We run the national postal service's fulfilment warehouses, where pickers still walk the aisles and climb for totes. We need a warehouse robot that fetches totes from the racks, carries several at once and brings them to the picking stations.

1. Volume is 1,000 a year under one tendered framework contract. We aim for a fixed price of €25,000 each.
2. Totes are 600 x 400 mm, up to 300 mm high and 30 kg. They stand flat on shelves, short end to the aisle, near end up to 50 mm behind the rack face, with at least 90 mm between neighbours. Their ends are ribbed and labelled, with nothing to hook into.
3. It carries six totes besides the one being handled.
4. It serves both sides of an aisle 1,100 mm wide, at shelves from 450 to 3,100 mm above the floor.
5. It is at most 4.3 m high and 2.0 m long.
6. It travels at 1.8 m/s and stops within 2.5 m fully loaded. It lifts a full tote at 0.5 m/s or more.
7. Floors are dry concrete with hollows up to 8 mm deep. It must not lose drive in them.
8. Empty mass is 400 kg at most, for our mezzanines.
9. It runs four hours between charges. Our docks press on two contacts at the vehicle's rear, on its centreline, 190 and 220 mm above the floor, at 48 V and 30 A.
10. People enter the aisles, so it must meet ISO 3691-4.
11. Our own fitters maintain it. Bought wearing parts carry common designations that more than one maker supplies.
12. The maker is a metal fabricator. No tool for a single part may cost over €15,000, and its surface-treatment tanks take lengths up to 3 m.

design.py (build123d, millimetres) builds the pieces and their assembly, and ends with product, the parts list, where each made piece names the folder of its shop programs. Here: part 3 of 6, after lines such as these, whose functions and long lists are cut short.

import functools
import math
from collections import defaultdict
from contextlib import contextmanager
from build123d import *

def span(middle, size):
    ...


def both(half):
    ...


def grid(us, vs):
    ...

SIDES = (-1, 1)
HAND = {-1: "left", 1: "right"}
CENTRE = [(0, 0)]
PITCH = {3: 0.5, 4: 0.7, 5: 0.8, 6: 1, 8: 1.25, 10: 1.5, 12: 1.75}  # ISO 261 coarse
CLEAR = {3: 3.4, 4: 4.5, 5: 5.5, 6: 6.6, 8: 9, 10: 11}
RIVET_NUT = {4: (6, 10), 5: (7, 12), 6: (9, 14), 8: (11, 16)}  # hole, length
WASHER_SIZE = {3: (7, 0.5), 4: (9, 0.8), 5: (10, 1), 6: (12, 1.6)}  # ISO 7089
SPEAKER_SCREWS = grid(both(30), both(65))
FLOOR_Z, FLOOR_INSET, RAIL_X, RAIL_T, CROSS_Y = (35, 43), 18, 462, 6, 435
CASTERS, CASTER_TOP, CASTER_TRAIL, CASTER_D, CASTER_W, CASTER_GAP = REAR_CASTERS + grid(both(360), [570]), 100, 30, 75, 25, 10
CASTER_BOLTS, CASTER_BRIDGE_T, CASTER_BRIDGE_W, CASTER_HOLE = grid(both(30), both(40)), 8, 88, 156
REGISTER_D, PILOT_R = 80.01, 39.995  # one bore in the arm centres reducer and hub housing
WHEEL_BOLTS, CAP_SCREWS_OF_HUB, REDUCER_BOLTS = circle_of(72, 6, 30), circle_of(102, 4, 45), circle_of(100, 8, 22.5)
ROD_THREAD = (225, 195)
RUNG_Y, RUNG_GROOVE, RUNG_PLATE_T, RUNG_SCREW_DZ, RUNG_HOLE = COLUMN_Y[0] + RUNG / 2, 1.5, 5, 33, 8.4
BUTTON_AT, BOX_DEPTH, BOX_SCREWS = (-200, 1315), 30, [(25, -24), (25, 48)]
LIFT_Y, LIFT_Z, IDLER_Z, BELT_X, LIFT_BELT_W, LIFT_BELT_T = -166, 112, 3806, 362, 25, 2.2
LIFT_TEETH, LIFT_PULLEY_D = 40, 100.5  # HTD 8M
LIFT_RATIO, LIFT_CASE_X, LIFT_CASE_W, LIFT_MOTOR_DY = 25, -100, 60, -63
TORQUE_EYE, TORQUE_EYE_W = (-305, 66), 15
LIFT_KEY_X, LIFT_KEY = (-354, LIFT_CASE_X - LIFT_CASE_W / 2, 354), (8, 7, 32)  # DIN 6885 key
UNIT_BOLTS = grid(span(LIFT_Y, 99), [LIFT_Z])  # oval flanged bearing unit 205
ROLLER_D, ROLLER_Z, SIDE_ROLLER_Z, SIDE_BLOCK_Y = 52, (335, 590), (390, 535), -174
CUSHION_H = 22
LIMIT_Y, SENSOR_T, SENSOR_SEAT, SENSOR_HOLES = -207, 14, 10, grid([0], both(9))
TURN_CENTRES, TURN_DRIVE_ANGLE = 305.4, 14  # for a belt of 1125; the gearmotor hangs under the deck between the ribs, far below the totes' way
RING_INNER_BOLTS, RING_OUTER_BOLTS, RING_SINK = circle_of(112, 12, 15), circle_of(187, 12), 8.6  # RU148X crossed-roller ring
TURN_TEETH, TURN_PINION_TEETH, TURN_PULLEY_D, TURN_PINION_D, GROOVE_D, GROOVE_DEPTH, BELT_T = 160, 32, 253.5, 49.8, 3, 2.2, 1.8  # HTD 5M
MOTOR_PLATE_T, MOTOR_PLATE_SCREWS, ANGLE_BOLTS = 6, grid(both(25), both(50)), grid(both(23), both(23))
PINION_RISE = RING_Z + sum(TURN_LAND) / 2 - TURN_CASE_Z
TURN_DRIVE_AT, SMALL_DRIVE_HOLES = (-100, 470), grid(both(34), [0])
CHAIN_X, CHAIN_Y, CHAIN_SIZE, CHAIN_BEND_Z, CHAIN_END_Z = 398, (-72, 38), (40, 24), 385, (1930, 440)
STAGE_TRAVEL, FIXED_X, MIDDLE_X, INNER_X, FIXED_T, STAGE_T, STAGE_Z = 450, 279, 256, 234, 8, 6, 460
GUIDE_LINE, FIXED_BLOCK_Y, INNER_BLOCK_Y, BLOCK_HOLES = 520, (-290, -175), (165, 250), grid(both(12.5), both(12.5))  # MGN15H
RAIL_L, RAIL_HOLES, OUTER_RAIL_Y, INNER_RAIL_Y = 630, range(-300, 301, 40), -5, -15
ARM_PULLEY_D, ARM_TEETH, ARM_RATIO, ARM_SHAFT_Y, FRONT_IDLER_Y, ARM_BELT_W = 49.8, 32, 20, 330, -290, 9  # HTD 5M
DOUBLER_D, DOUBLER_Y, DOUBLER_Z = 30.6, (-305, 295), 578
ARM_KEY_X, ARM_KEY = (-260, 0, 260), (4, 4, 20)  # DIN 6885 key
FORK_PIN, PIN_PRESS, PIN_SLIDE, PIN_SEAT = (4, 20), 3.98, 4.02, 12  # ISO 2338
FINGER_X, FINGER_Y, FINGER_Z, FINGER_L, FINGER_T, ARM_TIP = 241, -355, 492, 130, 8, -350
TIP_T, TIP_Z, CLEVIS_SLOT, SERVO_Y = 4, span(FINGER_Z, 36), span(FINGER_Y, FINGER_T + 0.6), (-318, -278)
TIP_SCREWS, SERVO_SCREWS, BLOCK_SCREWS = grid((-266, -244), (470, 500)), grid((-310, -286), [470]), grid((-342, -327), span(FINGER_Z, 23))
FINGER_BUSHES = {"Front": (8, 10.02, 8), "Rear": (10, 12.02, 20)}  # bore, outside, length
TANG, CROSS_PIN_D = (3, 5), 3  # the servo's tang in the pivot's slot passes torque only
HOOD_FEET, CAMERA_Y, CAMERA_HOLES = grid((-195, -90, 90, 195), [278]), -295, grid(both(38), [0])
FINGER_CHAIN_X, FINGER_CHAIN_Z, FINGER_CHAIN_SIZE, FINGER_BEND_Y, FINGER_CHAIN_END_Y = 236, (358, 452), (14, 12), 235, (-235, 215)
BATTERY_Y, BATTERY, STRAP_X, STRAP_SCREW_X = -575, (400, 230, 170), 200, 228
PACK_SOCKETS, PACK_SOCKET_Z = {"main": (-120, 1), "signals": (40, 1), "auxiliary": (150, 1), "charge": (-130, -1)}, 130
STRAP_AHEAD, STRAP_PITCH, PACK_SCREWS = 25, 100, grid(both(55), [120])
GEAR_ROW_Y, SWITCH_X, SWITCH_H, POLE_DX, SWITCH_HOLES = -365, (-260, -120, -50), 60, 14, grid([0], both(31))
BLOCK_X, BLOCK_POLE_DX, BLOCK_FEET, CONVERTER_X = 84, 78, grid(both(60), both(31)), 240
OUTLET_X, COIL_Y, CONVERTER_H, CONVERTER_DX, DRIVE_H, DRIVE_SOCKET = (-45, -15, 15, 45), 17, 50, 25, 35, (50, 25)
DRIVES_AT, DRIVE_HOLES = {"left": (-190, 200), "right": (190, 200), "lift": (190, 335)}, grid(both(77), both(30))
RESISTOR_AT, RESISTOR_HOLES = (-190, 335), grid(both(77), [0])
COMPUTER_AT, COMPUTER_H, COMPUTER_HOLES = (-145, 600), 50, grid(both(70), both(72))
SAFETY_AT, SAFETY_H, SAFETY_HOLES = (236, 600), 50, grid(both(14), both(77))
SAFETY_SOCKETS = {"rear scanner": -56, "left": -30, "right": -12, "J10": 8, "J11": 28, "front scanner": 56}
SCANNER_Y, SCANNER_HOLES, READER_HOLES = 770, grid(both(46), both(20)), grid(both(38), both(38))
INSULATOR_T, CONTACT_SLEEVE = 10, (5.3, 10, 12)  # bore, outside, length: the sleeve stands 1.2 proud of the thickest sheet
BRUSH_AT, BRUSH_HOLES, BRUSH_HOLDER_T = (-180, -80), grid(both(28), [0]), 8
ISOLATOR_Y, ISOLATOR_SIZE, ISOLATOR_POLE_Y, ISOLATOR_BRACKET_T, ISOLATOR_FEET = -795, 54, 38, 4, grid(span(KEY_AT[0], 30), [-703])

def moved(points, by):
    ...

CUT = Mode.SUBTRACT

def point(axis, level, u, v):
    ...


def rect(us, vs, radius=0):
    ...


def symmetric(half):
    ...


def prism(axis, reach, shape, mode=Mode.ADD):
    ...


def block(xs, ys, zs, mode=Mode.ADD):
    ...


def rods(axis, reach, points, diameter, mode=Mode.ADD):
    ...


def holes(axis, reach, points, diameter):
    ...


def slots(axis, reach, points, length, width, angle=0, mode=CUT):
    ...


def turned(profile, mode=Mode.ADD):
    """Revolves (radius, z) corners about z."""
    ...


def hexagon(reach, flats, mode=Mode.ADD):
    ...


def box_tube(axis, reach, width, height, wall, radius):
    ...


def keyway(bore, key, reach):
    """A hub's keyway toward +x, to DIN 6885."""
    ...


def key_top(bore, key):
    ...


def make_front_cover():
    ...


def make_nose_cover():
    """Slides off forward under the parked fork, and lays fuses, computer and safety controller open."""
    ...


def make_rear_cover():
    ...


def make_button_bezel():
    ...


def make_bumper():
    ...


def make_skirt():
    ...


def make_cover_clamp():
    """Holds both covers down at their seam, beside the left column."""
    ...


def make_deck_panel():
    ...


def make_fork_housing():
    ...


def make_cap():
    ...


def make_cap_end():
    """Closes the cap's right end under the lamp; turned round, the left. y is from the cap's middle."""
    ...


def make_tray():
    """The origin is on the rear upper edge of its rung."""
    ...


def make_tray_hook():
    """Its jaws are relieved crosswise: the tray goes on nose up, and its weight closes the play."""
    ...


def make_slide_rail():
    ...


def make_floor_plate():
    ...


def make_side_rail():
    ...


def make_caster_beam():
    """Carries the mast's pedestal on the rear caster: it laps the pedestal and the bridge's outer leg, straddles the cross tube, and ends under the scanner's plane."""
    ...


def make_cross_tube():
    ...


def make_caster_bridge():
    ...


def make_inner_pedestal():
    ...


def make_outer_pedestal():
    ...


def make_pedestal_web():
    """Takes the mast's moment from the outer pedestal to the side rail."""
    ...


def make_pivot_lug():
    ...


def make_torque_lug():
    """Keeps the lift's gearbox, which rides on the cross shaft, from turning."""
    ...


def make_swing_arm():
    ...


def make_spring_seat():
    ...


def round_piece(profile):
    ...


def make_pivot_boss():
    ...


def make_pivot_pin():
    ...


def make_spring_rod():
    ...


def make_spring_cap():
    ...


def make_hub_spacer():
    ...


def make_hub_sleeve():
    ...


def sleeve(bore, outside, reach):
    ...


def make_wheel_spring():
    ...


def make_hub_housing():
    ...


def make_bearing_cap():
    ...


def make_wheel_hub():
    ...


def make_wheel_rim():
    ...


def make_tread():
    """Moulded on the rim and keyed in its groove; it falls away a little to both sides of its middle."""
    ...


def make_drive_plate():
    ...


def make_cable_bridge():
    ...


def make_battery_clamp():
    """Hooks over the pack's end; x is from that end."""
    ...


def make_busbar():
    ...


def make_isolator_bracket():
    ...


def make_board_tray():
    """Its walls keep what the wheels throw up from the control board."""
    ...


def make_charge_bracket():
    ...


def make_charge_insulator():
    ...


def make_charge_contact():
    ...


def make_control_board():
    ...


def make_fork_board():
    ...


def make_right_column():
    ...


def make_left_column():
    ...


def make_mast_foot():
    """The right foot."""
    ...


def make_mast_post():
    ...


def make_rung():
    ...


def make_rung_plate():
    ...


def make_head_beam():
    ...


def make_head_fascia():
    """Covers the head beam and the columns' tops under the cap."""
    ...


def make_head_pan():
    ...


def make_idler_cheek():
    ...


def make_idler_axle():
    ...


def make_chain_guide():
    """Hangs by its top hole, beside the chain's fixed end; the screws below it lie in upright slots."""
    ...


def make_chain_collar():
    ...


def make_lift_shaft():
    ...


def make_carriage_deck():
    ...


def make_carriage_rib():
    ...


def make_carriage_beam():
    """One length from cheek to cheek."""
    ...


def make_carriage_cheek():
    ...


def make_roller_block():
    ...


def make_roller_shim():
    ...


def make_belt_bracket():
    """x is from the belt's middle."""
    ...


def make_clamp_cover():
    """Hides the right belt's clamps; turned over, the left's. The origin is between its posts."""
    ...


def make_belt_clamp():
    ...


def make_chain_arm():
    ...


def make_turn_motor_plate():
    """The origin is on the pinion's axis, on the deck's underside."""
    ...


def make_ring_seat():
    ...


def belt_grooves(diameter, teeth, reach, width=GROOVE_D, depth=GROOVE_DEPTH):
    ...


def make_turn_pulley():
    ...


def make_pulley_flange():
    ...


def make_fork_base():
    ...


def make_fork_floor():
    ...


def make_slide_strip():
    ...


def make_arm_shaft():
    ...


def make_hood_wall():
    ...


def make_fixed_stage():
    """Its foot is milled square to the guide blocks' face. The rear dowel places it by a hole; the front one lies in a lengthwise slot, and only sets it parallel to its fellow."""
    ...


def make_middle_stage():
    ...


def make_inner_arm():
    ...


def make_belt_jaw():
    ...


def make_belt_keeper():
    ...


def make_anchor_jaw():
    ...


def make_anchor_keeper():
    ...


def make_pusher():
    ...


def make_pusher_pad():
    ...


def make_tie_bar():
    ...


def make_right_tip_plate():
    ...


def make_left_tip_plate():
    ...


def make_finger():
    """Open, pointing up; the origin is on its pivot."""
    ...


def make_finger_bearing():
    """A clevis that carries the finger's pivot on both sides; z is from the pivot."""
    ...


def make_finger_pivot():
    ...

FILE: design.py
# ============================================================ Bought: fasteners
def screw(size, length, head, flats):
    with BuildPart() as part:
        turned([(0, -length), (size / 2 - 0.4, -length), (size / 2, 0.4 - length), (size / 2, 0), *head, (0, head[-1][1])])
        hexagon((head[-1][1] - 0.45 * size, head[-1][1]), flats, CUT)
    return part.part


def make_cap_screw(size, length):
    across_head, flats = {3: (5.5, 2.5), 4: (7, 3), 5: (8.5, 4), 6: (10, 5), 8: (13, 6), 10: (16, 8), 12: (18, 10)}[size]
    return screw(size, length, [(across_head / 2, 0), (across_head / 2, size)], flats)


def make_button_screw(size, length):
    across_head, flats = {3: (5.7, 2), 4: (7.6, 2.5), 5: (9.5, 3), 6: (10.5, 4), 8: (14, 5)}[size]
    radius, height = across_head / 2, 0.55 * size
    return screw(size, length, [(radius, 0), (radius, 0.15 * height), (0.88 * radius, 0.45 * height), (0.6 * flats, height)], flats)


def make_washer_screw(size, length):
    """A button head with a captive washer; the origin is under the washer."""
    across_washer, t = WASHER_SIZE[size]
    with BuildPart() as part:
        add(Pos(0, 0, t) * make_button_screw(size, length))
        rods("z", (0, t), CENTRE, across_washer)
    return part.part


def make_sunk_screw(size, length):
    with BuildPart() as part:
        turned([(0, -length), (size / 2, -length), (size / 2, -0.62 * size), (1.12 * size, 0), (0, 0)])
        hexagon((-0.44 * size, 0), 0.6 * size, CUT)
    return part.part


def make_set_screw(size, length):
    with BuildPart() as part:
        turned([(0, -length), (0.4 * size, -length), (size / 2, 0.1 * size - length), (size / 2, 0), (0, 0)])
        hexagon((-size / 2, 0), size / 2, CUT)
    return part.part


def nut(size, flats, height, collar=0):
    with BuildPart() as part:
        hexagon((0, height), flats)
        if collar:
            rods("z", (height, height + collar), CENTRE, 0.9 * flats)
        holes("z", (0, height + collar), CENTRE, size)
    return part.part


def make_lock_nut(size):
    return nut(size, *{5: (8, 4.7, 1.5), 8: (13, 6.8, 2.4), 12: (18, 10.8, 3.6)}[size])


def make_panel_nut():
    return nut(22, 27, 6)


def make_aerial_nut():
    return nut(16, 21, 5)


def make_rivet_nut(size):
    return sleeve(size, RIVET_NUT[size][0], (-RIVET_NUT[size][1], 0))  # the bulge behind the wall is left out


def make_tray_nut():
    hole, length = RIVET_NUT[6]
    return round_piece([(3, -length), (hole / 2, -length), (hole / 2, 0), (6.5, 0), (6.5, RUNG_GROOVE), (3, RUNG_GROOVE)])  # its bulge is left out


def make_contact_sleeve():
    bore, outside, length = CONTACT_SLEEVE
    return sleeve(bore, outside, (0, length))


def make_grommet(hole, wall):
    """Seated in a wall from z = -wall to 0."""
    bore, seat, lip = hole / 2 - 1.5, hole / 2, hole / 2 + 1
    return round_piece([(bore, -wall - 1.5), (lip, -wall - 1.5, 0.5), (lip, -wall), (seat, -wall), (seat, 0), (lip, 0), (lip, 1.5, 0.5), (bore, 1.5)])


def make_spacer(size, length):
    """A hexagon spacer standing on z = 0, stud below, tapped above."""
    with BuildPart() as part:
        hexagon((0, length), {3: 5.5, 5: 8, 6: 10}[size])
        rods("z", (-size - 1, 0), CENTRE, size)
        holes("z", (length - spacer_depth(size), length), CENTRE, size)
    return part.part


def spacer_depth(size):
    return 6 if size == 3 else 12


def dowel(diameter, length):
    r, lead = diameter / 2, diameter / 8
    return round_piece([(0, 0), (r - lead / 2, 0), (r, lead), (r, length - lead), (r - lead / 2, length), (0, length)])


def make_dowel():
    return dowel(8, 24)


def make_fork_pin():
    return dowel(*FORK_PIN)


def make_wing_screw():
    with BuildPart() as part:
        turned([(0, -10), (3, -10), (3, 0), (6.5, 0), (5, 8), (0, 8)])
        prism("x", span(0, 2.5), symmetric([(5, 1), (18, 9, 3), (13, 18, 3), (3, 7)]))
    return part.part


def make_pin_clip():
    with BuildPart() as part:
        turned(rect((6, 11.5), (0, 1.3)))
        block((-12, 0), both(5.1), (0, 1.3), CUT)
    return part.part


def make_hub_circlip():
    with BuildPart() as part:
        turned(rect((18.75, 23.5), (0, 1.75)))
        block((0, 25), both(2), (0, 2), CUT)
    return part.part


def parallel_key(diameter, key):
    width, height, length = key
    top = key_top(diameter, width)
    with BuildPart() as part:
        slots("x", (top - height, top), CENTRE, length, width, 90, Mode.ADD)
    return part.part


def make_lift_key():
    return parallel_key(25, LIFT_KEY)


def make_arm_key():
    return parallel_key(12, ARM_KEY)


# ============================================================ Bought: bearings, rollers, guides, buffers
def make_hub_bearing_inner():
    return sleeve(40, 49, (0, 15))


def make_hub_bearing_outer():
    return sleeve(49.1, 68, (0, 15))


def make_shaft_bearing_inner():
    return sleeve(10, 13.8, (0, 6))


def make_shaft_bearing_outer():
    return sleeve(13.9, 22, (0, 6))


def make_pivot_bush():
    return sleeve(16, 20.04, (0, 25))  # r7, in a seat reamed H7


def make_droop_stop():
    return sleeve(11.6, 24, (0, 6))


def make_bump_stop():
    return sleeve(12.4, 24, (0, 57))


def make_flange_unit():
    with BuildPart() as part:
        prism("z", (0, 14), [(0, -84, 14), (40, 0, 34), (0, 84, 14), (-40, 0, 34)])
        rods("z", (0, 27), CENTRE, 68)
        turned([(0, 0), (18, 0), (18, 8.9), (26.05, 8.9), (26.05, 24.1), (18, 24.1), (18, 27), (0, 27)], CUT)
        holes("z", (0, 14), [(0, y - LIFT_Y) for y, _ in UNIT_BOLTS], 12)
    return part.part


def make_flange_unit_insert():
    with BuildPart() as part:
        turned([(12.5, 2), (17, 2), (17, 9), (26, 9), (26, 24), (17, 24), (17, 36), (12.5, 36)])
        holes("y", (0, 20), [(0, 31.5)], 6)
    return part.part


def make_caster_plate():
    """The origin of plate and fork is on the bridge's underside."""
    with BuildPart() as part:
        prism("z", (-5, 0), rect(both(41), both(51), 8))
        turned([(0, -20), (14, -20), (14, -17), (8, -17), (8, -9), (32, -9), (32, -5), (0, -5)])
        holes("z", (-5, 0), CASTER_BOLTS, CLEAR[8])
    return part.part


def make_caster_fork():
    (y, z), reach = (-CASTER_TRAIL, CASTER_D / 2 - CASTER_TOP), CASTER_GAP / 2 + CASTER_W + 0.2
    with BuildPart() as part:
        prism("x", span(0, CASTER_GAP - 0.4), [(30, -11), (-31, -11), (y - 16, z - 12, 8), (y + 10, z - 12, 8), (30, -28)])
        holes("z", (-21, -16.9), CENTRE, 30)
        rods("z", (-16.9, -9.1), CENTRE, 64)
        holes("z", (-20, -5), CENTRE, 16.1)
        rods("x", both(reach), [(y, z)], 12)
        for s in SIDES:
            rods("x", (s * reach, s * (reach + 3)), [(y, z)], 19)
    return part.part


def make_caster_wheel():
    half = [(6.05, CASTER_W / 2), (14, CASTER_W / 2), (14, 8), (27, 8), (27, CASTER_W / 2), (CASTER_D / 2, CASTER_W / 2, 3)]
    return round_piece(half + [(r, -z, *radius) for r, z, *radius in reversed(half)])


def stud(thread, length, shoulder, seat, width):
    """The stud of a roller or idler: thread below z = 0, then a shoulder, the seat, and a head sunk in the wheel."""
    end, rim = shoulder + width, seat / 2 + 2
    with BuildPart() as part:
        turned([(0, -length), (thread / 2, -length), (thread / 2, 0), (rim, 0), (rim, shoulder - 0.05), (seat / 2, shoulder - 0.05), (seat / 2, end - 1.95), (rim, end - 1.95), (rim, end), (0, end)])
        hexagon((end - 4, end), thread / 2, CUT)
    return part.part


def wheel_bore(shoulder, seat, width):
    end = shoulder + width
    return [(seat / 2 + 2.2, end), (seat / 2 + 2.2, end - 2), (seat / 2 + 0.03, end - 2), (seat / 2 + 0.03, shoulder)]


def roller(diameter, thread, length, shoulder, width):
    """The wheel turns on its stud; the two are drawn as one"""
    with BuildPart() as part:
        add(stud(thread, length, shoulder, 16, width))
        turned([(7, shoulder), (diameter / 2, shoulder, 2), (diameter / 2, shoulder + width, 2), (diameter / 2 - 6, shoulder + width), (diameter / 2 - 6, shoulder + width - 1), (7, shoulder + width - 1)])
    return part.part


def make_main_roller():
    return roller(ROLLER_D, 12, 25, 8, 20)


def make_side_roller():
    return roller(38, 10, 14, 2, 18)


def toothed(diameter, teeth, reach, flange, rim, **groove):
    """A timing pulley's teeth between two flanges."""
    rods("z", reach, CENTRE, diameter)
    belt_grooves(diameter, teeth, reach, **groove)
    rods("z", (reach[0], reach[0] + flange), CENTRE, diameter + 2 * rim)
    rods("z", (reach[1] - flange, reach[1]), CENTRE, diameter + 2 * rim)


def make_lift_pulley():
    with BuildPart() as part:
        toothed(LIFT_PULLEY_D, LIFT_TEETH, both(16), 2, 3.5, width=5, depth=3.4)
        rods("z", (-32, -16), CENTRE, 50)
        holes("z", (-32, 16), CENTRE, 25)
        keyway(25, LIFT_KEY[0], (-32, 16))
        holes("y", (0, 30), [(0, -25)], 6)
    return part.part


def make_lift_idler():
    with BuildPart() as part:
        toothed(LIFT_PULLEY_D, LIFT_TEETH, both(16), 2, 3.5, width=5, depth=3.4)
        holes("z", both(16), CENTRE, 28.1)
        holes("z", both(12.05), CENTRE, 34.1)
    return part.part


def make_lift_idler_sleeve():
    return round_piece([(10, -16.9), (14, -16.9), (14, -12), (17, -12), (17, 12), (14, 12), (14, 16.9), (10, 16.9)])


def make_turn_pinion():
    with BuildPart() as part:
        toothed(TURN_PINION_D, TURN_PINION_TEETH, both(9.5), 1, 2.5)
        holes("z", both(10), CENTRE, 14)
        keyway(14, 5, both(10))
        holes("y", (0, 30), CENTRE, 4)
    return part.part


def make_arm_pulley():
    with BuildPart() as part:
        toothed(ARM_PULLEY_D, ARM_TEETH, both(6.5), 1, 1.6)
        rods("z", (-17, -6.5), CENTRE, 28)
        holes("z", (-17, 8), CENTRE, 12)
        keyway(12, ARM_KEY[0], (-17, 8))
        holes("y", (0, 20), [(0, -12)], 4)
    return part.part


def idler(diameter, teeth, shoulder, seat, width):
    with BuildPart() as part:
        toothed(diameter, teeth, (shoulder, shoulder + width), 1, 1.6)
        turned([(0, shoulder), (0, shoulder + width), *wheel_bore(shoulder, seat, width)], CUT)
    return part.part


def make_arm_idler():
    return idler(ARM_PULLEY_D, ARM_TEETH, 1.5, 10, 13)


def make_arm_idler_stud():
    return stud(8, 20, 1.5, 10, 13)


def make_doubler_idler():
    return idler(DOUBLER_D, 20, 2, 8, 12)


def make_doubler_stud():
    return stud(5, 14, 2, 8, 12)


def belt(first, second, distance, width, thickness):
    """A belt round a wheel on the z axis and one at distance along x; its teeth are left out"""
    lean = math.asin((first - second) / 2 / distance)
    with BuildPart() as part:
        for grown, mode in ((thickness, Mode.ADD), (0, CUT)):
            a, b = first / 2 + grown, second / 2 + grown
            (u0, v0), (u1, v1) = (a * math.sin(lean), a * math.cos(lean)), (distance + b * math.sin(lean), b * math.cos(lean))
            with BuildSketch():
                with BuildLine():
                    ThreePointArc((u0, v0), (-a, 0), (u0, -v0))
                    Line((u0, -v0), (u1, -v1))
                    ThreePointArc((u1, -v1), (distance + b, 0), (u1, v1))
                    Line((u1, v1), (u0, v0))
                make_face()
            extrude(amount=width / 2, both=True, mode=mode)
    return part.part


def make_lift_belt():
    return belt(LIFT_PULLEY_D, LIFT_PULLEY_D, IDLER_Z - LIFT_Z, LIFT_BELT_W, LIFT_BELT_T)


def make_turn_belt():
    return belt(TURN_PULLEY_D, TURN_PINION_D, TURN_CENTRES, 15, BELT_T)


def make_arm_belt():
    return belt(ARM_PULLEY_D, ARM_PULLEY_D, ARM_SHAFT_Y - FRONT_IDLER_Y, ARM_BELT_W, BELT_T)


def make_doubler_belt():
    return belt(DOUBLER_D, DOUBLER_D, DOUBLER_Y[1] - DOUBLER_Y[0], ARM_BELT_W, BELT_T)


def rail_section(play=0):
    return symmetric([(7.5 + play, 0), (7.5 + play, 5.5), (6 + play, 7), (7.5 + play, 8.5), (7.5 + play, 10 + play)])


def make_guide_rail():
    with BuildPart() as part:
        prism("y", span(0, RAIL_L), rail_section())
        holes("z", (0, 10), grid([0], RAIL_HOLES), 3.5)
        holes("z", (5.5, 10), grid([0], RAIL_HOLES), 6)
    return part.part


def make_guide_block():
    with BuildPart() as part:
        block(both(16), span(0, 58.8), (4, 16))
        prism("y", both(30), rail_section(0.03), CUT)
        holes("z", (12, 16), BLOCK_HOLES, 3)
    return part.part


def make_lift_cushion():
    with BuildPart() as part:
        prism("z", (0, 20), rect(span(0, CUSHION_H), both(22), 2))
        holes("z", (0, 20), grid([0], both(11)), CLEAR[5])
        holes("z", (7, 20), grid([0], both(11)), 10)
    return part.part


def buffer(diameter, height, thread, length):
    return round_piece([(0, -length), (thread / 2, -length), (thread / 2, 0), (diameter / 2, 0), (diameter / 2, height, 1), (0, height)])


def make_turn_buffer():
    return buffer(16, 37, 6, 6)


def make_stage_buffer():
    return buffer(12, 12, 4, 7)


def make_slewing_inner():
    with BuildPart() as part:
        turned([(45, 0), (74, 0), (74, 7), (79.5, 12.5), (74, 18), (74, 25), (45, 25)])
        holes("z", (0, 25), RING_INNER_BOLTS, CLEAR[8])
        holes("z", (25 - RING_SINK, 25), RING_INNER_BOLTS, 14)
    return part.part


def make_slewing_outer():
    with BuildPart() as part:
        turned([(105, 0), (105, 25), (74.05, 25), (74.05, 18), (79.55, 12.5), (74.05, 7), (74.05, 0)])
        holes("z", (0, 25), RING_OUTER_BOLTS, CLEAR[8])
        holes("z", (0, RING_SINK), RING_OUTER_BOLTS, 14)
    return part.part


# ============================================================ Bought: gearmotors
def servo_motor(frame, pilot, shaft, length):
    """Flange on z = 0, shaft toward +z; behind it the stator, the brake, the encoder, and on +x the lead box."""
    with BuildPart() as part:
        prism("z", (-10, 0), rect(span(0, frame), span(0, frame), 6))
        prism("z", (24 - length, -10), rect(span(0, frame), span(0, frame), frame / 5))
        rods("z", (-length, 24 - length), CENTRE, frame - 8)
        rods("z", (0, 3), CENTRE, pilot)
        block((0, frame / 2 + 12), both(12), (2 - length, 44 - length))
        holes("z", (10 - length, 3), CENTRE, shaft + 0.1)
        holes("z", (-length / 2 - 0.1, -14.9), CENTRE, frame / 2 + 1)
        holes("z", (29.9 - length, 34.1 - length), CENTRE, 0.7 * frame + 1)
    return part.part


def servo_rotor(frame, shaft, length, reach):
    with BuildPart() as part:
        rods("z", (11 - length, reach), CENTRE, shaft)
        rods("z", (-length / 2, -15), CENTRE, frame / 2)  # magnets
        rods("z", (30 - length, 34 - length), CENTRE, 0.7 * frame)  # brake or code disc
    return part.part


def make_wheel_motor():
    return servo_motor(80, 70, 19, 150)


def make_wheel_rotor():
    return servo_rotor(80, 19, 150, 64.9)


def make_lift_motor():
    return servo_motor(80, 70, 19, 180)


def make_lift_rotor():
    return servo_rotor(80, 19, 180, 145)


def make_small_motor():
    return servo_motor(60, 50, 14, 125)


def make_small_rotor():
    return servo_rotor(60, 14, 125, 29.9)


def make_planetary_reducer():
    """Output flange on z = 0, motor flange at z = -105."""
    with BuildPart() as part:
        turned([(0, -95), (40, -95), (40, -10), (57.5, -10), (57.5, 0), (PILOT_R, 0), (PILOT_R, 3), (0, 3)])
        prism("z", (-105, -90), rect(both(40), both(40), 6))
        turned([(0, -105), (35, -105), (35, -101), (10, -101), (10, -40.1), (30.1, -40.1), (30.1, -19.9), (10.05, -19.9), (10.05, 3), (0, 3)], CUT)
        holes("z", (-10, 0), REDUCER_BOLTS, CLEAR[6])
    return part.part


def make_planetary_output():
    with BuildPart() as part:
        turned([(0, -40), (30, -40), (30, -20), (9.995, -20), (9.995, 49), (9, 50), (0, 50)])
        slots("x", (0, key_top(20, 6)), [(0, 32)], 30, 6, 90, Mode.ADD)
    return part.part


def make_lift_reducer():
    """A flat gearbox round a hollow shaft on the z axis, x up; its input stage ends in the motor flange at z = -105."""
    motor, eye = (0, LIFT_MOTOR_DY), (TORQUE_EYE[1] - LIFT_Z, TORQUE_EYE[0] - LIFT_Y)
    eye_z = (LIFT_CASE_W - TORQUE_EYE_W, LIFT_CASE_W)
    with BuildPart() as part:
        prism("z", (0, LIFT_CASE_W), symmetric([(44, LIFT_MOTOR_DY - 44, 40), (60, 58, 45)]))
        rods("z", eye_z, [eye], 32)
        prism("z", eye_z, [(eye[0] - 15, eye[1] + 4), (eye[0] + 4, eye[1] - 15), (0, LIFT_MOTOR_DY - 40), (-40, LIFT_MOTOR_DY)])
        holes("z", eye_z, [eye], 12.2)
        rods("z", (-95, 0), [motor], 80)
        prism("z", (-105, -90), rect(both(40), span(LIFT_MOTOR_DY, 80), 6))
        holes("z", (-105, -101), [motor], 70)
        holes("z", (-105, LIFT_CASE_W / 2 + 10.1), [motor], 20)
        holes("z", (0, LIFT_CASE_W), CENTRE, 40.1)
        holes("z", span(LIFT_CASE_W / 2, 20.2), CENTRE, 104.2)
    return part.part


def make_lift_output():
    with BuildPart() as part:
        rods("z", (-1, LIFT_CASE_W + 1), CENTRE, 40)
        rods("z", span(LIFT_CASE_W / 2, 20), CENTRE, 104)
        holes("z", (-1, LIFT_CASE_W + 1), CENTRE, 25)
        keyway(25, LIFT_KEY[0], (-1, LIFT_CASE_W + 1))
    return part.part


def angle_reducer():
    """The case of a right-angle reducer: output along z, motor flange at x = 50."""
    block((-30, 50), both(30), both(30))
    holes("z", both(30), CENTRE, 20.1)
    holes("z", both(10.1), CENTRE, 40.2)
    holes("x", (0, 50), CENTRE, 15)
    holes("x", (46, 50), CENTRE, 50)


def make_turn_reducer():
    with BuildPart() as part:
        angle_reducer()
        turned(rect((10.05, 20), (30, 33)))
        rods("z", (-30, -27), CENTRE, 30)
        holes("z", (20, 30), ANGLE_BOLTS, 5)
    return part.part


def make_turn_output():
    shoulder, end = span(PINION_RISE, 19)
    with BuildPart() as part:
        turned([(0, -10), (20, -10), (20, 10), (10, 10), (10, shoulder), (6.995, shoulder), (6.995, end - 0.5), (6.5, end), (0, end)])
        slots("x", (0, key_top(14, 5)), [(0, PINION_RISE)], 16, 5, 90, Mode.ADD)
    return part.part


def make_arm_reducer():
    with BuildPart() as part:
        angle_reducer()
        holes("y", (21, 30), ANGLE_BOLTS, 5)
    return part.part


def make_arm_output():
    with BuildPart() as part:
        turned([(6, -31), (10, -31), (10, -10), (20, -10), (20, 10), (10, 10), (10, 31), (6, 31)])
        keyway(12, ARM_KEY[0], both(31))
    return part.part

def make_finger_servo():
    face = SERVO_Y[0]
    with BuildPart() as part:
        block(both(10), SERVO_Y, (FINGER_Z - 30, FINGER_Z + 10))
        holes("y", (face, face + 12), [(0, FINGER_Z)], 9.1)
        holes("y", (face + 5.9, face + 12.1), [(0, FINGER_Z)], 14.1)
        holes("x", both(10), SERVO_SCREWS, 3)
    return part.part


def make_finger_shaft():
    """The origin is the finger's."""
    face = SERVO_Y[0] - FINGER_Y
    with BuildPart() as part:
        rods("y", (face - 0.5, face + 12), CENTRE, 9)
        rods("y", (face + 6, face + 12), CENTRE, 14)
        block(both(4), (face - 0.5 - TANG[1], face), span(0, TANG[0] - 0.06))
    return part.part


def make_finger_bush(bore, outside, length):
    return sleeve(bore, outside, (0, length))


def make_cross_pin():
    return sleeve(1.8, CROSS_PIN_D + 0.04, both(8))


# ============================================================ Bought: electrics
def flanged(body, foot, fixings, size):
    """A case (x, y, height) on a foot plate (x, y, thickness) with screw holes."""
    prism("z", (0, foot[2]), rect(span(0, foot[0]), span(0, foot[1]), 3))
    prism("z", (0, body[2]), rect(span(0, body[0]), span(0, body[1]), 4))
    holes("z", (0, foot[2]), fixings, CLEAR[size])


def sockets(level, points, size):
    for x, y in points:
        block(span(x, size[0]), span(y, size[1]), (level, level + 3))


def make_battery():
    with BuildPart() as part:
        prism("y", span(0, BATTERY[1]), rect(span(0, BATTERY[0]), (0, BATTERY[2]), 5))
        for x, end in PACK_SOCKETS.values():
            block(span(x, 42), (0, end * (BATTERY[1] / 2 + 3)), span(PACK_SOCKET_Z, 22))
        for s in SIDES:
            holes("x", (s * STRAP_X, s * (STRAP_X - 10)), moved(PACK_SCREWS, (STRAP_AHEAD, 0)), 6)
    return part.part


def switchgear():
    flanged((48, 46, SWITCH_H), (48, 74, 5), SWITCH_HOLES, 5)
    holes("z", (SWITCH_H - 12, SWITCH_H), grid(both(POLE_DX), [0]), 6)


def make_main_fuse():
    with BuildPart() as part:
        switchgear()
        block(both(4), both(12), (SWITCH_H, SWITCH_H + 8))
    return part.part


def make_isolator():
    """Its key barrel points along -y from the origin."""
    half = ISOLATOR_SIZE / 2
    with BuildPart() as part:
        prism("y", (0, ISOLATOR_SIZE), rect(both(half), both(half), 4))
        rods("y", (-14, 0), CENTRE, 22)
        block(both(1.2), (-14, -4), both(5), CUT)
        holes("z", (half - 12, half), grid(both(POLE_DX), [ISOLATOR_POLE_Y]), 6)
        block(both(1.5), span(ISOLATOR_POLE_Y, 28), (half, half + 12))
    return part.part


def make_contactor():
    with BuildPart() as part:
        switchgear()
        block(both(1.5), both(10), (SWITCH_H, SWITCH_H + 12))
        sockets(SWITCH_H, [(0, COIL_Y)], (12, 9))
    return part.part


def make_distribution_block():
    with BuildPart() as part:
        flanged((176, 46, SWITCH_H), (150, 74, 5), BLOCK_FEET, 5)
        holes("z", (SWITCH_H - 12, SWITCH_H), grid(both(BLOCK_POLE_DX), [0]), 6)
        sockets(SWITCH_H, grid(OUTLET_X, [0]), (14, 25))
    return part.part


def make_converter():
    with BuildPart() as part:
        flanged((100, 46, CONVERTER_H), (100, 74, 5), SWITCH_HOLES, 5)
        sockets(CONVERTER_H, grid(both(CONVERTER_DX), [0]), (12, 20))
    return part.part


def make_servo_drive():
    with BuildPart() as part:
        flanged((140, 90, DRIVE_H), (166, 90, 3), DRIVE_HOLES, 4)
        sockets(DRIVE_H, grid((0, *both(DRIVE_SOCKET[0])), both(DRIVE_SOCKET[1])), (40, 14))
    return part.part


def make_small_drive():
    with BuildPart() as part:
        flanged((58, 90, 26), (78, 90, 3), SMALL_DRIVE_HOLES, 4)
    return part.part


def make_brake_resistor():
    with BuildPart() as part:
        flanged((140, 50, 28), (166, 50, 3), RESISTOR_HOLES, 4)
        for y in (-15, -5, 5, 15):
            block(both(70), span(y, 4), (23, 28), CUT)
    return part.part


def make_computer():
    with BuildPart() as part:
        flanged((180, 130, COMPUTER_H), (180, 156, 3), COMPUTER_HOLES, 4)
        for x in range(-80, 30, 10):
            block(span(x, 5), both(65), (COMPUTER_H - 10, COMPUTER_H), CUT)
    return part.part


def make_safety_controller():
    with BuildPart() as part:
        flanged((46, 140, SAFETY_H), (46, 164, 3), SAFETY_HOLES, 4)
        sockets(SAFETY_H, grid([0], SAFETY_SOCKETS.values()), (28, 15))
    return part.part


def make_floor_reader():
    with BuildPart() as part:
        flanged((62, 62, 95), (88, 88, 3), READER_HOLES, 4)
        turned([(0, 0), (28, 0), (10, 45), (0, 45)], CUT)  # lamp cone round the lens
    return part.part


def make_scanner():
    with BuildPart() as part:
        flanged((78, 70, 60), (104, 60, 5), SCANNER_HOLES, 5)
        turned([(0, 60), (29, 60), (34, 100), (34, 104), (0, 104)])
    return part.part


def make_fork_camera():
    with BuildPart() as part:
        flanged((64, 44, 34), (88, 30, 3), CAMERA_HOLES, 4)
        rods("y", (-27, -22), [(0, 18)], 20)
        rods("y", (-23, -21), grid(both(21), [18]), 11)  # lamps
    return part.part


def sensor(height):
    with BuildPart() as part:
        prism("z", (0, height), rect(both(9), both(15), 2))
        holes("z", (0, height), SENSOR_HOLES, CLEAR[3])
    return part.part


def make_limit_sensor():
    with BuildPart() as part:
        add(sensor(SENSOR_T))
        holes("z", (SENSOR_SEAT, SENSOR_T), SENSOR_HOLES, 6)
    return part.part


def make_slack_switch():
    with BuildPart() as part:
        add(sensor(8))
        prism("x", both(8), rect(both(4), (6, 13), 2))  # the lever's roller, 3.5 under the belt
    return part.part


def make_tote_sensor():
    return sensor(12)


def make_turn_sensor():
    with BuildPart() as part:
        add(sensor(10))
        rods("z", (10, 28), CENTRE, 11)
    return part.part


def make_stop_collar():
    return round_piece([(0, -16), (11, -16), (11, 0), (30, 0), (30, 3), (16, 5), (14, 12), (0, 12)])


def make_stop_head():
    return round_piece([(0, 12), (10, 12), (10, 16), (20, 16), (20, 27, 6), (0, 28)])


def make_start_button():
    return round_piece([(0, -16), (11, -16), (11, 0), (15, 0), (14, 5), (11, 5), (11, 7), (0, 7)])


def button_box(side):
    """Stands on the column's outer face, x up; the origin is under the button."""
    with BuildPart() as part:
        prism("y", both(35), [(-35, 0), (95, 0), (95, 6), (40, BOX_DEPTH, 5), (-35, BOX_DEPTH, 3)])
        block(both(16), both(33), (0, 20), CUT)
        holes("z", (20, BOX_DEPTH), CENTRE, 22)
        fixings = [(up, -side * ahead) for ahead, up in BOX_SCREWS]
        holes("z", (0, 6), fixings, CLEAR[4])
        holes("z", (6, BOX_DEPTH), fixings, 8)
    return part.part


def make_right_button_box():
    return button_box(1)


def make_left_button_box():
    return button_box(-1)


def make_loudspeaker():
    with BuildPart() as part:
        prism("z", (0, 7), rect(both(45), both(100), 40))
        prism("z", (-28, 0), rect(both(26), both(51), 25))
        slots("z", (6, 7), grid(range(-20, 21, 8), [0]), 150, 4, 90)
        holes("z", (0, 6), SPEAKER_SCREWS, 4)
    return part.part


def make_aerial():
    return round_piece([(0, -15), (26, -15, 6), (26, 0), (8, 0), (8, 12), (0, 12)])


def make_earth_brush():
    """Hangs under the floor plate; its bristles trail on the ground."""
    with BuildPart() as part:
        prism("z", (-BRUSH_HOLDER_T, 0), rect(both(35), both(6), 2))
        block(both(20), both(1.5), (-FLOOR_Z[0], -BRUSH_HOLDER_T))
        holes("z", (-BRUSH_HOLDER_T, 0), BRUSH_HOLES, CLEAR[4])
    return part.part


def make_tie_mount():
    with BuildPart() as part:
        prism("z", (0, 1.5), rect(both(10), both(10), 2))
        block(both(5), both(3), (1.5, 5))
        block(both(3), both(3), (1.5, 3.5), CUT)
    return part.part


def energy_chain(size, radius, legs, pitch):
    """A U about the x axis, bent toward -z, with its legs (at -y and +y) running to +z."""
    def u_shape(half, ends):
        with BuildSketch(mode=Mode.PRIVATE) as sketch:
            Circle(radius + half)
            Circle(radius - half, mode=CUT)
            Rectangle(4 * radius, 2 * radius, align=(Align.CENTER, Align.MIN), mode=CUT)
            for s, leg in zip(SIDES, ends):
                with Locations((s * radius, leg / 2)):
                    Rectangle(2 * half, leg)
        return sketch.sketch
    width, height = size
    wall = height / 6
    with BuildPart() as part:
        prism("x", span(0, width), u_shape(height / 2, legs))
        prism("x", span(0, width - 2 * wall), u_shape(height / 2 - wall, legs), CUT)
        with Locations(*[(0, s * radius, z) for s, leg in zip(SIDES, legs) for z in range(pitch // 2, int(leg) - 2 * height, pitch)]):
            Box(width - 2 * wall, height, pitch / 2, mode=CUT)  # the gaps between the links' cross bars
    return part.part


def make_lift_chain():
    """With the bracket of its fixed end."""
    radius, long_leg = (CHAIN_Y[1] - CHAIN_Y[0]) / 2, CHAIN_END_Z[0] - CHAIN_BEND_Z
    with BuildPart() as part:
        add(energy_chain(CHAIN_SIZE, radius, (long_leg + 40, CHAIN_END_Z[1] - CHAIN_BEND_Z), 40))
        block(both(4), (-radius - 12, -radius - 8), (long_leg + 40, long_leg + 62))  # tongue for the tie
        holes("x", (0, CHAIN_SIZE[0]), grid([-radius], span(long_leg + 20, 20)), 4)
    return part.part


def make_lift_chain_end():
    with BuildPart() as part:
        box_tube("z", (0.2, 40), *CHAIN_SIZE, CHAIN_SIZE[1] / 6, 0)
        block(both(4), (-12, -8), (40, 62))  # tongue for the tie
        holes("y", (-CHAIN_SIZE[1], 0), grid(both(12), [20]), 4)
    return part.part


def make_finger_chain():
    radius, long_leg = (FINGER_CHAIN_Z[1] - FINGER_CHAIN_Z[0]) / 2, FINGER_BEND_Y - FINGER_CHAIN_END_Y[0]
    with BuildPart() as part:
        add(energy_chain(FINGER_CHAIN_SIZE, radius, (long_leg + 24, FINGER_BEND_Y - FINGER_CHAIN_END_Y[1]), 20))
        block(both(2.5), (4 - radius, 6 - radius), (long_leg + 24, long_leg + 37))  # tongue for the tie
        block(both(5), (-4 - radius, -2 - radius), (long_leg, long_leg + 24))  # the bracket's tapped floor
        holes("y", (-2 * radius, -radius), grid([0], span(long_leg + 12, 12)), 3)
    return part.part


def finger_chain_end(side):
    """Hangs under the inner arm by a lug on the arm's outer face; the origin is on the chain's end."""
    lug = INNER_X + STAGE_T / 2 - FINGER_CHAIN_X
    with BuildPart() as part:
        box_tube("y", (-24, -0.2), *FINGER_CHAIN_SIZE, 2, 0)
        block(both(2.5), (-37, -24), (-6, -4))  # tongue for the tie
        block((side * lug, side * (lug + 5)), (-24, -0.2), (5, 22))
        holes("x", both(8), grid(span(-12, 12), [STAGE_Z + 8 - FINGER_CHAIN_Z[1]]), 3)
    return part.part


def make_right_chain_end():
    return finger_chain_end(1)


def make_left_chain_end():
    return finger_chain_end(-1)


# ============================================================ List of pieces
PIECES, SHAPES = {}, {}
S235, DC01, C45, STAINLESS = "mild steel S235", "steel DC01", "steel C45", "stainless steel 304"
PLATE, PROFILE, SHEET = "aluminium 6061-T6", "aluminium 6063-T6", "aluminium 5052-H32"
BLUE, WHITE, BLACK, GREY, DARK, SILVER, ZINC = "#1b2480 paint", "#f2f2f5 paint", "black paint", "light grey paint", "#4a4c50 paint", "aluminium", "zinc steel"


def made(material, finish, **functions):
    for folder, function in functions.items():
        name = folder.replace("_", " ").capitalize()
        PIECES[name], SHAPES[name] = {"folder": folder, "material": material, "finish": finish}, function


def bought(name, function, sold_as, grams=None, material="steel C45", finish=ZINC, threads=None, **more):
    PIECES[name], SHAPES[name] = {"bought": sold_as, **more}, function
    if grams:
        PIECES[name].update(grams=grams, material=material, finish=finish)
    if threads:
        PIECES[name]["threads"] = threads


def thread(size, axis, reach, points=CENTRE, male=False, pitch=None):
    return [{"male": male, "d": size, "pitch": pitch or PITCH[size], "from": list(point(axis, reach[0], *p)), "to": list(point(axis, reach[1], *p))} for p in points]


made("ABS", BLUE, front_cover=make_front_cover, nose_cover=make_nose_cover, rear_cover=make_rear_cover, bumper=make_bumper)
made("ABS", WHITE, fork_housing=make_fork_housing)
made(SHEET, BLUE, skirt=make_skirt)
made(SHEET, "#3c4468 paint", button_bezel=make_button_bezel)
made(SHEET, WHITE, cap=make_cap, clamp_cover=make_clamp_cover)
made(SHEET, GREY, deck_panel=make_deck_panel, head_fascia=make_head_fascia)
made(SHEET, SILVER, hood_wall=make_hood_wall, fork_floor=make_fork_floor, chain_guide=make_chain_guide, cable_bridge=make_cable_bridge,
     tray=make_tray, tray_hook=make_tray_hook)
made(DC01, WHITE, cap_end=make_cap_end)
made("galvanised steel DX51D", ZINC, board_tray=make_board_tray, pulley_flange=make_pulley_flange)
made(STAINLESS, "stainless steel", finger=make_finger, left_tip_plate=make_left_tip_plate, right_tip_plate=make_right_tip_plate,
     roller_shim=make_roller_shim, cover_clamp=make_cover_clamp)
made(PROFILE, SILVER, left_column=make_left_column, right_column=make_right_column, rung=make_rung, head_beam=make_head_beam, slide_rail=make_slide_rail,
     belt_clamp=make_belt_clamp, belt_jaw=make_belt_jaw, anchor_jaw=make_anchor_jaw, finger_bearing=make_finger_bearing)
made(PLATE, SILVER, rung_plate=make_rung_plate, drive_plate=make_drive_plate, turn_pulley=make_turn_pulley, fork_base=make_fork_base, pusher=make_pusher, tie_bar=make_tie_bar,
     belt_keeper=make_belt_keeper, anchor_keeper=make_anchor_keeper)
made(PLATE, "dark grey anodised aluminium", fixed_stage=make_fixed_stage, middle_stage=make_middle_stage, inner_arm=make_inner_arm)
made(S235, BLACK, floor_plate=make_floor_plate, side_rail=make_side_rail, cross_tube=make_cross_tube, caster_bridge=make_caster_bridge, inner_pedestal=make_inner_pedestal,
     outer_pedestal=make_outer_pedestal, pivot_lug=make_pivot_lug, torque_lug=make_torque_lug, swing_arm=make_swing_arm, spring_seat=make_spring_seat,
     pivot_boss=make_pivot_boss, spring_rod=make_spring_rod, pedestal_web=make_pedestal_web, mast_foot=make_mast_foot, mast_post=make_mast_post, caster_beam=make_caster_beam)
made(S235, GREY, head_pan=make_head_pan, idler_cheek=make_idler_cheek, carriage_deck=make_carriage_deck, carriage_rib=make_carriage_rib, carriage_beam=make_carriage_beam,
     carriage_cheek=make_carriage_cheek, belt_bracket=make_belt_bracket, ring_seat=make_ring_seat, chain_arm=make_chain_arm)
made(S235, ZINC, bearing_cap=make_bearing_cap, battery_clamp=make_battery_clamp, charge_bracket=make_charge_bracket, isolator_bracket=make_isolator_bracket, roller_block=make_roller_block,
     turn_motor_plate=make_turn_motor_plate, chain_collar=make_chain_collar, hub_housing=make_hub_housing, hub_spacer=make_hub_spacer, hub_sleeve=make_hub_sleeve, spring_cap=make_spring_cap)
made(C45, "blackened steel", wheel_hub=make_wheel_hub, pivot_pin=make_pivot_pin, idler_axle=make_idler_axle, lift_shaft=make_lift_shaft, arm_shaft=make_arm_shaft)
made("alloy steel 42CrMo4", "blackened steel", finger_pivot=make_finger_pivot)  # bought quenched and tempered
made("cast iron", "blackened steel", wheel_rim=make_wheel_rim)
made("TPU", "black rubber", tread=make_tread)  # polyurethane, 95 Shore A
made("rubber EPDM", "black rubber", pusher_pad=make_pusher_pad)
made("spring steel", "blackened steel", wheel_spring=make_wheel_spring)
made("copper", "copper", busbar=make_busbar)
made("brass C260", "brass", charge_contact=make_charge_contact)
made("PC V0", "black plastic", charge_insulator=make_charge_insulator)
made("acetal (POM)", "white plastic", slide_strip=make_slide_strip)
made("FR4", "green plastic", control_board=make_control_board, fork_board=make_fork_board)
PIECES["Spring rod"]["threads"] = thread(12, "z", ROD_THREAD, male=True)

WHEEL_UNIT = "planetary reducer 16:1 with servo motor 48 V 750 W 2.4 N m 3000 rpm, 2 N m brake and encoder"
LIFT_UNIT = "sealed shaft-mounted flat gearbox 25:1, 200 N m, bore 25, with rubber-bushed torque eye and servo motor 48 V 1000 W 3.2 N m 3000 rpm, brake and multi-turn encoder"
TURN_UNIT = "right-angle reducer 30:1 with servo motor 48 V 200 W 0.64 N m 3000 rpm, brake and encoder"
ARM_UNIT = "hollow-shaft right-angle reducer 20:1 with servo motor 48 V 200 W 0.64 N m 3000 rpm, brake and encoder"
for axis_name, unit, shapes, grams in (("Wheel", WHEEL_UNIT, (make_wheel_motor, make_wheel_rotor, make_planetary_reducer, make_planetary_output), (2500, 900, 2300, 600)),
                                       ("Lift", LIFT_UNIT, (make_lift_motor, make_lift_rotor, make_lift_reducer, make_lift_output), (3100, 900, 5200, 1400))):
    bought(f"{axis_name} motor", shapes[0], unit, grams[0], PLATE, BLACK)
    for k, member in enumerate(("rotor", "reducer", "output"), 1):
        bought(f"{axis_name} {member}", shapes[k], unit, grams[k])
for axis_name, unit, case, output, fixings in (("Turn", TURN_UNIT, make_turn_reducer, make_turn_output, thread(5, "z", (30, 20), ANGLE_BOLTS)),
                                               ("Arm", ARM_UNIT, make_arm_reducer, make_arm_output, thread(5, "y", (30, 21), ANGLE_BOLTS))):
    bought(f"{axis_name} motor", make_small_motor, unit, 950, PLATE, BLACK)
    bought(f"{axis_name} rotor", make_small_rotor, unit, 320)
    bought(f"{axis_name} reducer", case, unit, 850, PLATE, DARK, fixings)
    bought(f"{axis_name} output", output, unit, 250)
FINGER_UNIT = "geared bus servo 24 V 10 W 1 N m with position feedback, a separate logic supply and a tang on its shaft"
bought("Finger servo", make_finger_servo, FINGER_UNIT, 70, PLATE, BLACK, thread(3, "x", both(10), SERVO_SCREWS))
bought("Finger shaft", make_finger_shaft, FINGER_UNIT, 12)
for which, sizes in FINGER_BUSHES.items():
    bought(f"{which} finger bush", functools.partial(make_finger_bush, *sizes), "PTFE-lined wrapped bush ISO 3547 {} x {:.0f} x {}".format(*sizes), round(sizes[2] / 4, 1))
bought("Cross pin", make_cross_pin, "spring pin ISO 8752 3 x 16", 0.6, "spring steel", "blackened steel")

CASTER_UNIT = "twin-wheel swivel castor 2 x 75 x 25 polyurethane 350 kg"
bought("Caster plate", make_caster_plate, CASTER_UNIT, 450)
bought("Caster fork", make_caster_fork, CASTER_UNIT, 650)
bought("Caster wheel", make_caster_wheel, CASTER_UNIT, 380, "cast iron", "dark grey plastic")
bought("Hub bearing inner", make_hub_bearing_inner, "ball bearing 6008-2RS 40 x 68 x 15", 70, "bearing steel 100Cr6")
bought("Hub bearing outer", make_hub_bearing_outer, "ball bearing 6008-2RS 40 x 68 x 15", 120, "bearing steel 100Cr6")
bought("Shaft bearing inner", make_shaft_bearing_inner, "BEARING 6900")
bought("Shaft bearing outer", make_shaft_bearing_outer, "BEARING 6900")
FLANGE_UNIT = "oval flanged ball bearing unit 205, bore 25, for two M10 bolts 99 apart"
bought("Flange unit", make_flange_unit, FLANGE_UNIT, 450, "cast iron", DARK)
bought("Flange unit insert", make_flange_unit_insert, FLANGE_UNIT, 200, "bearing steel 100Cr6", threads=thread(6, "y", (17, 12.5), [(0, 31.5)]))
bought("Slewing inner", make_slewing_inner, "sealed crossed-roller bearing RU148X 90 x 210 x 25", 2000, "bearing steel 100Cr6")
bought("Slewing outer", make_slewing_outer, "sealed crossed-roller bearing RU148X 90 x 210 x 25", 2900, "bearing steel 100Cr6")
bought("Pivot bush", make_pivot_bush, "sintered bronze bush 16 x 20 x 25", 20, "sintered bronze", "bronze")
bought("Main roller", make_main_roller, "sealed polymer-tyred track roller 52 x 20 on eccentric stud M12", 225, finish="white plastic", threads=thread(12, "z", (-6, -25), male=True))
bought("Side roller", make_side_roller, "sealed polymer-tyred track roller 38 x 18 on stud M10", 110, finish="white plastic", threads=thread(10, "z", (0, -14), male=True))
bought("Guide rail", make_guide_rail, "linear ball guide MGN15H, rail 630 with two blocks", 660)
bought("Guide block", make_guide_block, "linear ball guide MGN15H, rail 630 with two blocks", 92, threads=thread(3, "z", (16, 12), BLOCK_HOLES))
bought("Lift pulley", make_lift_pulley, "timing pulley HTD 8M 40 teeth, bore 25 keyed", 1900, threads=thread(6, "y", (25, 12.5), [(0, -25)]))
bought("Lift idler", make_lift_idler, "idler pulley HTD 8M 40 teeth on two sealed bearings, bore 20", 700, PLATE, SILVER)
bought("Lift idler sleeve", make_lift_idler_sleeve, "idler pulley HTD 8M 40 teeth on two sealed bearings, bore 20", 130)
bought("Turn pinion", make_turn_pinion, "timing pulley HTD 5M 32 teeth, bore 14 keyed", 230, threads=thread(4, "y", (22, 7)))
bought("Arm pulley", make_arm_pulley, "timing pulley HTD 5M 32 teeth, bore 12 keyed", 75, PLATE, SILVER, thread(4, "y", (14, 6), [(0, -12)]))
bought("Arm idler", make_arm_idler, "idler pulley HTD 5M 32 teeth with bearing on stud M8", 65, PLATE, SILVER)
bought("Arm idler stud", make_arm_idler_stud, "idler pulley HTD 5M 32 teeth with bearing on stud M8", 19, threads=thread(8, "z", (0, -20), male=True))
bought("Doubler idler", make_doubler_idler, "idler pulley HTD 5M 20 teeth with bearing on stud M5", 22, PLATE, SILVER)
bought("Doubler stud", make_doubler_stud, "idler pulley HTD 5M 20 teeth with bearing on stud M5", 9, threads=thread(5, "z", (0, -14), male=True))
bought("Lift belt", make_lift_belt, "steel-cord polyurethane timing belt HTD 8M 25 wide, open length 7700", 1230, "rubber", "black rubber")
bought("Turn belt", make_turn_belt, "steel-cord polyurethane timing belt HTD 1125-5M-15", 68, "rubber", "black rubber")
bought("Arm belt", make_arm_belt, "steel-cord polyurethane timing belt HTD 1400-5M-9, on the 32-tooth pulleys", 54, "rubber", "black rubber")
bought("Doubler belt", make_doubler_belt, "steel-cord polyurethane timing belt HTD 1300-5M-9, on the 20-tooth idlers", 50, "rubber", "black rubber")
bought("Droop stop", make_droop_stop, "polyurethane buffer ring 24 x 12 x 6", 3, "rubber", "black rubber")
bought("Bump stop", make_bump_stop, "polyurethane buffer tube 24 x 12.4 x 57", 23, "rubber", "black rubber")
bought("Lift cushion", make_lift_cushion, "polyurethane block buffer 44 x 22 x 20 with steel sleeves", 30, "rubber", "black rubber")
bought("Turn buffer", make_turn_buffer, "rubber-sleeved steel stop 16 x 37 on stud M6", 30, finish="black rubber", threads=thread(6, "z", (0, -6), male=True))
bought("Stage buffer", make_stage_buffer, "rubber-sleeved steel stop 12 x 12 on stud M4", 6, finish="black rubber", threads=thread(4, "z", (0, -7), male=True))
bought("Lift key", make_lift_key, "parallel key DIN 6885 A 8 x 7 x 32", 13)
bought("Arm key", make_arm_key, "parallel key DIN 6885 A 4 x 4 x 20", 2.4)
bought("Hub circlip", make_hub_circlip, "circlip DIN 471 40 x 1.75", 6, "spring steel", "blackened steel", flexible=True)
bought("Pin clip", make_pin_clip, "DIN6799 12")
bought("Dowel", make_dowel, "ISO2338 8x24")
bought("Fork pin", make_fork_pin, "ISO2338 {}x{}".format(*FORK_PIN))
bought("Wing screw", make_wing_screw, "wing screw DIN 316 M6x10", 11, STAINLESS, "stainless steel", thread(6, "z", (0, -10), male=True))
bought("Tray nut", make_tray_nut, "flat-head blind rivet nut M6", 4, threads=thread(6, "z", (RUNG_GROOVE, -RIVET_NUT[6][1])))
bought("Contact sleeve", make_contact_sleeve, "brass spacer sleeve {1} x {0} x {2}".format(*CONTACT_SLEEVE), 5.8, "brass C360", "brass")
bought("Panel nut", make_panel_nut, "panel nut M22x1", 3, "PA6", "black plastic", thread(22, "z", (0, 6), pitch=1))
bought("Aerial nut", make_aerial_nut, "panel nut M16x1", 6, threads=thread(16, "z", (0, 5), pitch=1))

LIFT_CHAIN, FINGER_CHAIN = "energy chain 40 x 24 R55 with steel end brackets", "energy chain 14 x 12 R47 with steel end brackets"
bought("Lift chain", make_lift_chain, LIFT_CHAIN, 800, "PA6", "black plastic",
       thread(4, "x", (20, 16), grid([(CHAIN_Y[0] - CHAIN_Y[1]) / 2], span(CHAIN_END_Z[0] - CHAIN_BEND_Z + 20, 20))))
bought("Lift chain end", make_lift_chain_end, LIFT_CHAIN, 25, "PA6", "black plastic", thread(4, "y", (-12, -8), grid(both(12), [20])))
bought("Finger chain", make_finger_chain, FINGER_CHAIN, 60, "PA6", "black plastic", thread(3, "y", (-53, -49), grid([0], span(FINGER_BEND_Y - FINGER_CHAIN_END_Y[0] + 12, 12))))
for s, function in ((-1, make_left_chain_end), (1, make_right_chain_end)):
    bought(f"{HAND[s].capitalize()} chain end", function, FINGER_CHAIN, 5, "PA6", "black plastic", thread(3, "x", (s, 6 * s), grid(span(-12, 12), [16])))

bought("Tie mount", make_tie_mount, "self-adhesive cable tie mount 20 x 20", 0.8, "PA6", "black plastic")
bought("Earth brush", make_earth_brush, "static discharge brush, carbon-filled bristles 40 wide in an aluminium holder", 22, PLATE, "black plastic")

POLES = thread(6, "z", (SWITCH_H, SWITCH_H - 12), grid(both(POLE_DX), [0]))
bought("Battery", make_battery, "LiFePO4 battery pack 48 V 40 Ah with protection (BMS), thermistors, precharge, a switched 30 A charge port and a fused 7.5 A auxiliary outlet", 24000, DC01, DARK,
       [t for s in SIDES for t in thread(6, "x", (s * STRAP_X, s * (STRAP_X - 10)), moved(PACK_SCREWS, (STRAP_AHEAD, 0)))])
bought("Main fuse", make_main_fuse, "fuse 80 V 50 A in holder", 140, "PBT-GF30", "black plastic", POLES)
bought("Isolator", make_isolator, "two-pole key isolator 60 V, 100 A and 10 A, key free only when off", 280, "PBT-GF30", "red plastic",
       thread(6, "z", (ISOLATOR_SIZE / 2, ISOLATOR_SIZE / 2 - 12), grid(both(POLE_DX), [ISOLATOR_POLE_Y])) + thread(22, "y", (0, -14), male=True, pitch=1))
bought("Contactor", make_contactor, "DC contactor 60 V 100 A, coil 24 V 4 W with suppressor, and mirror contact", 350, "PBT-GF30", "black plastic", POLES)
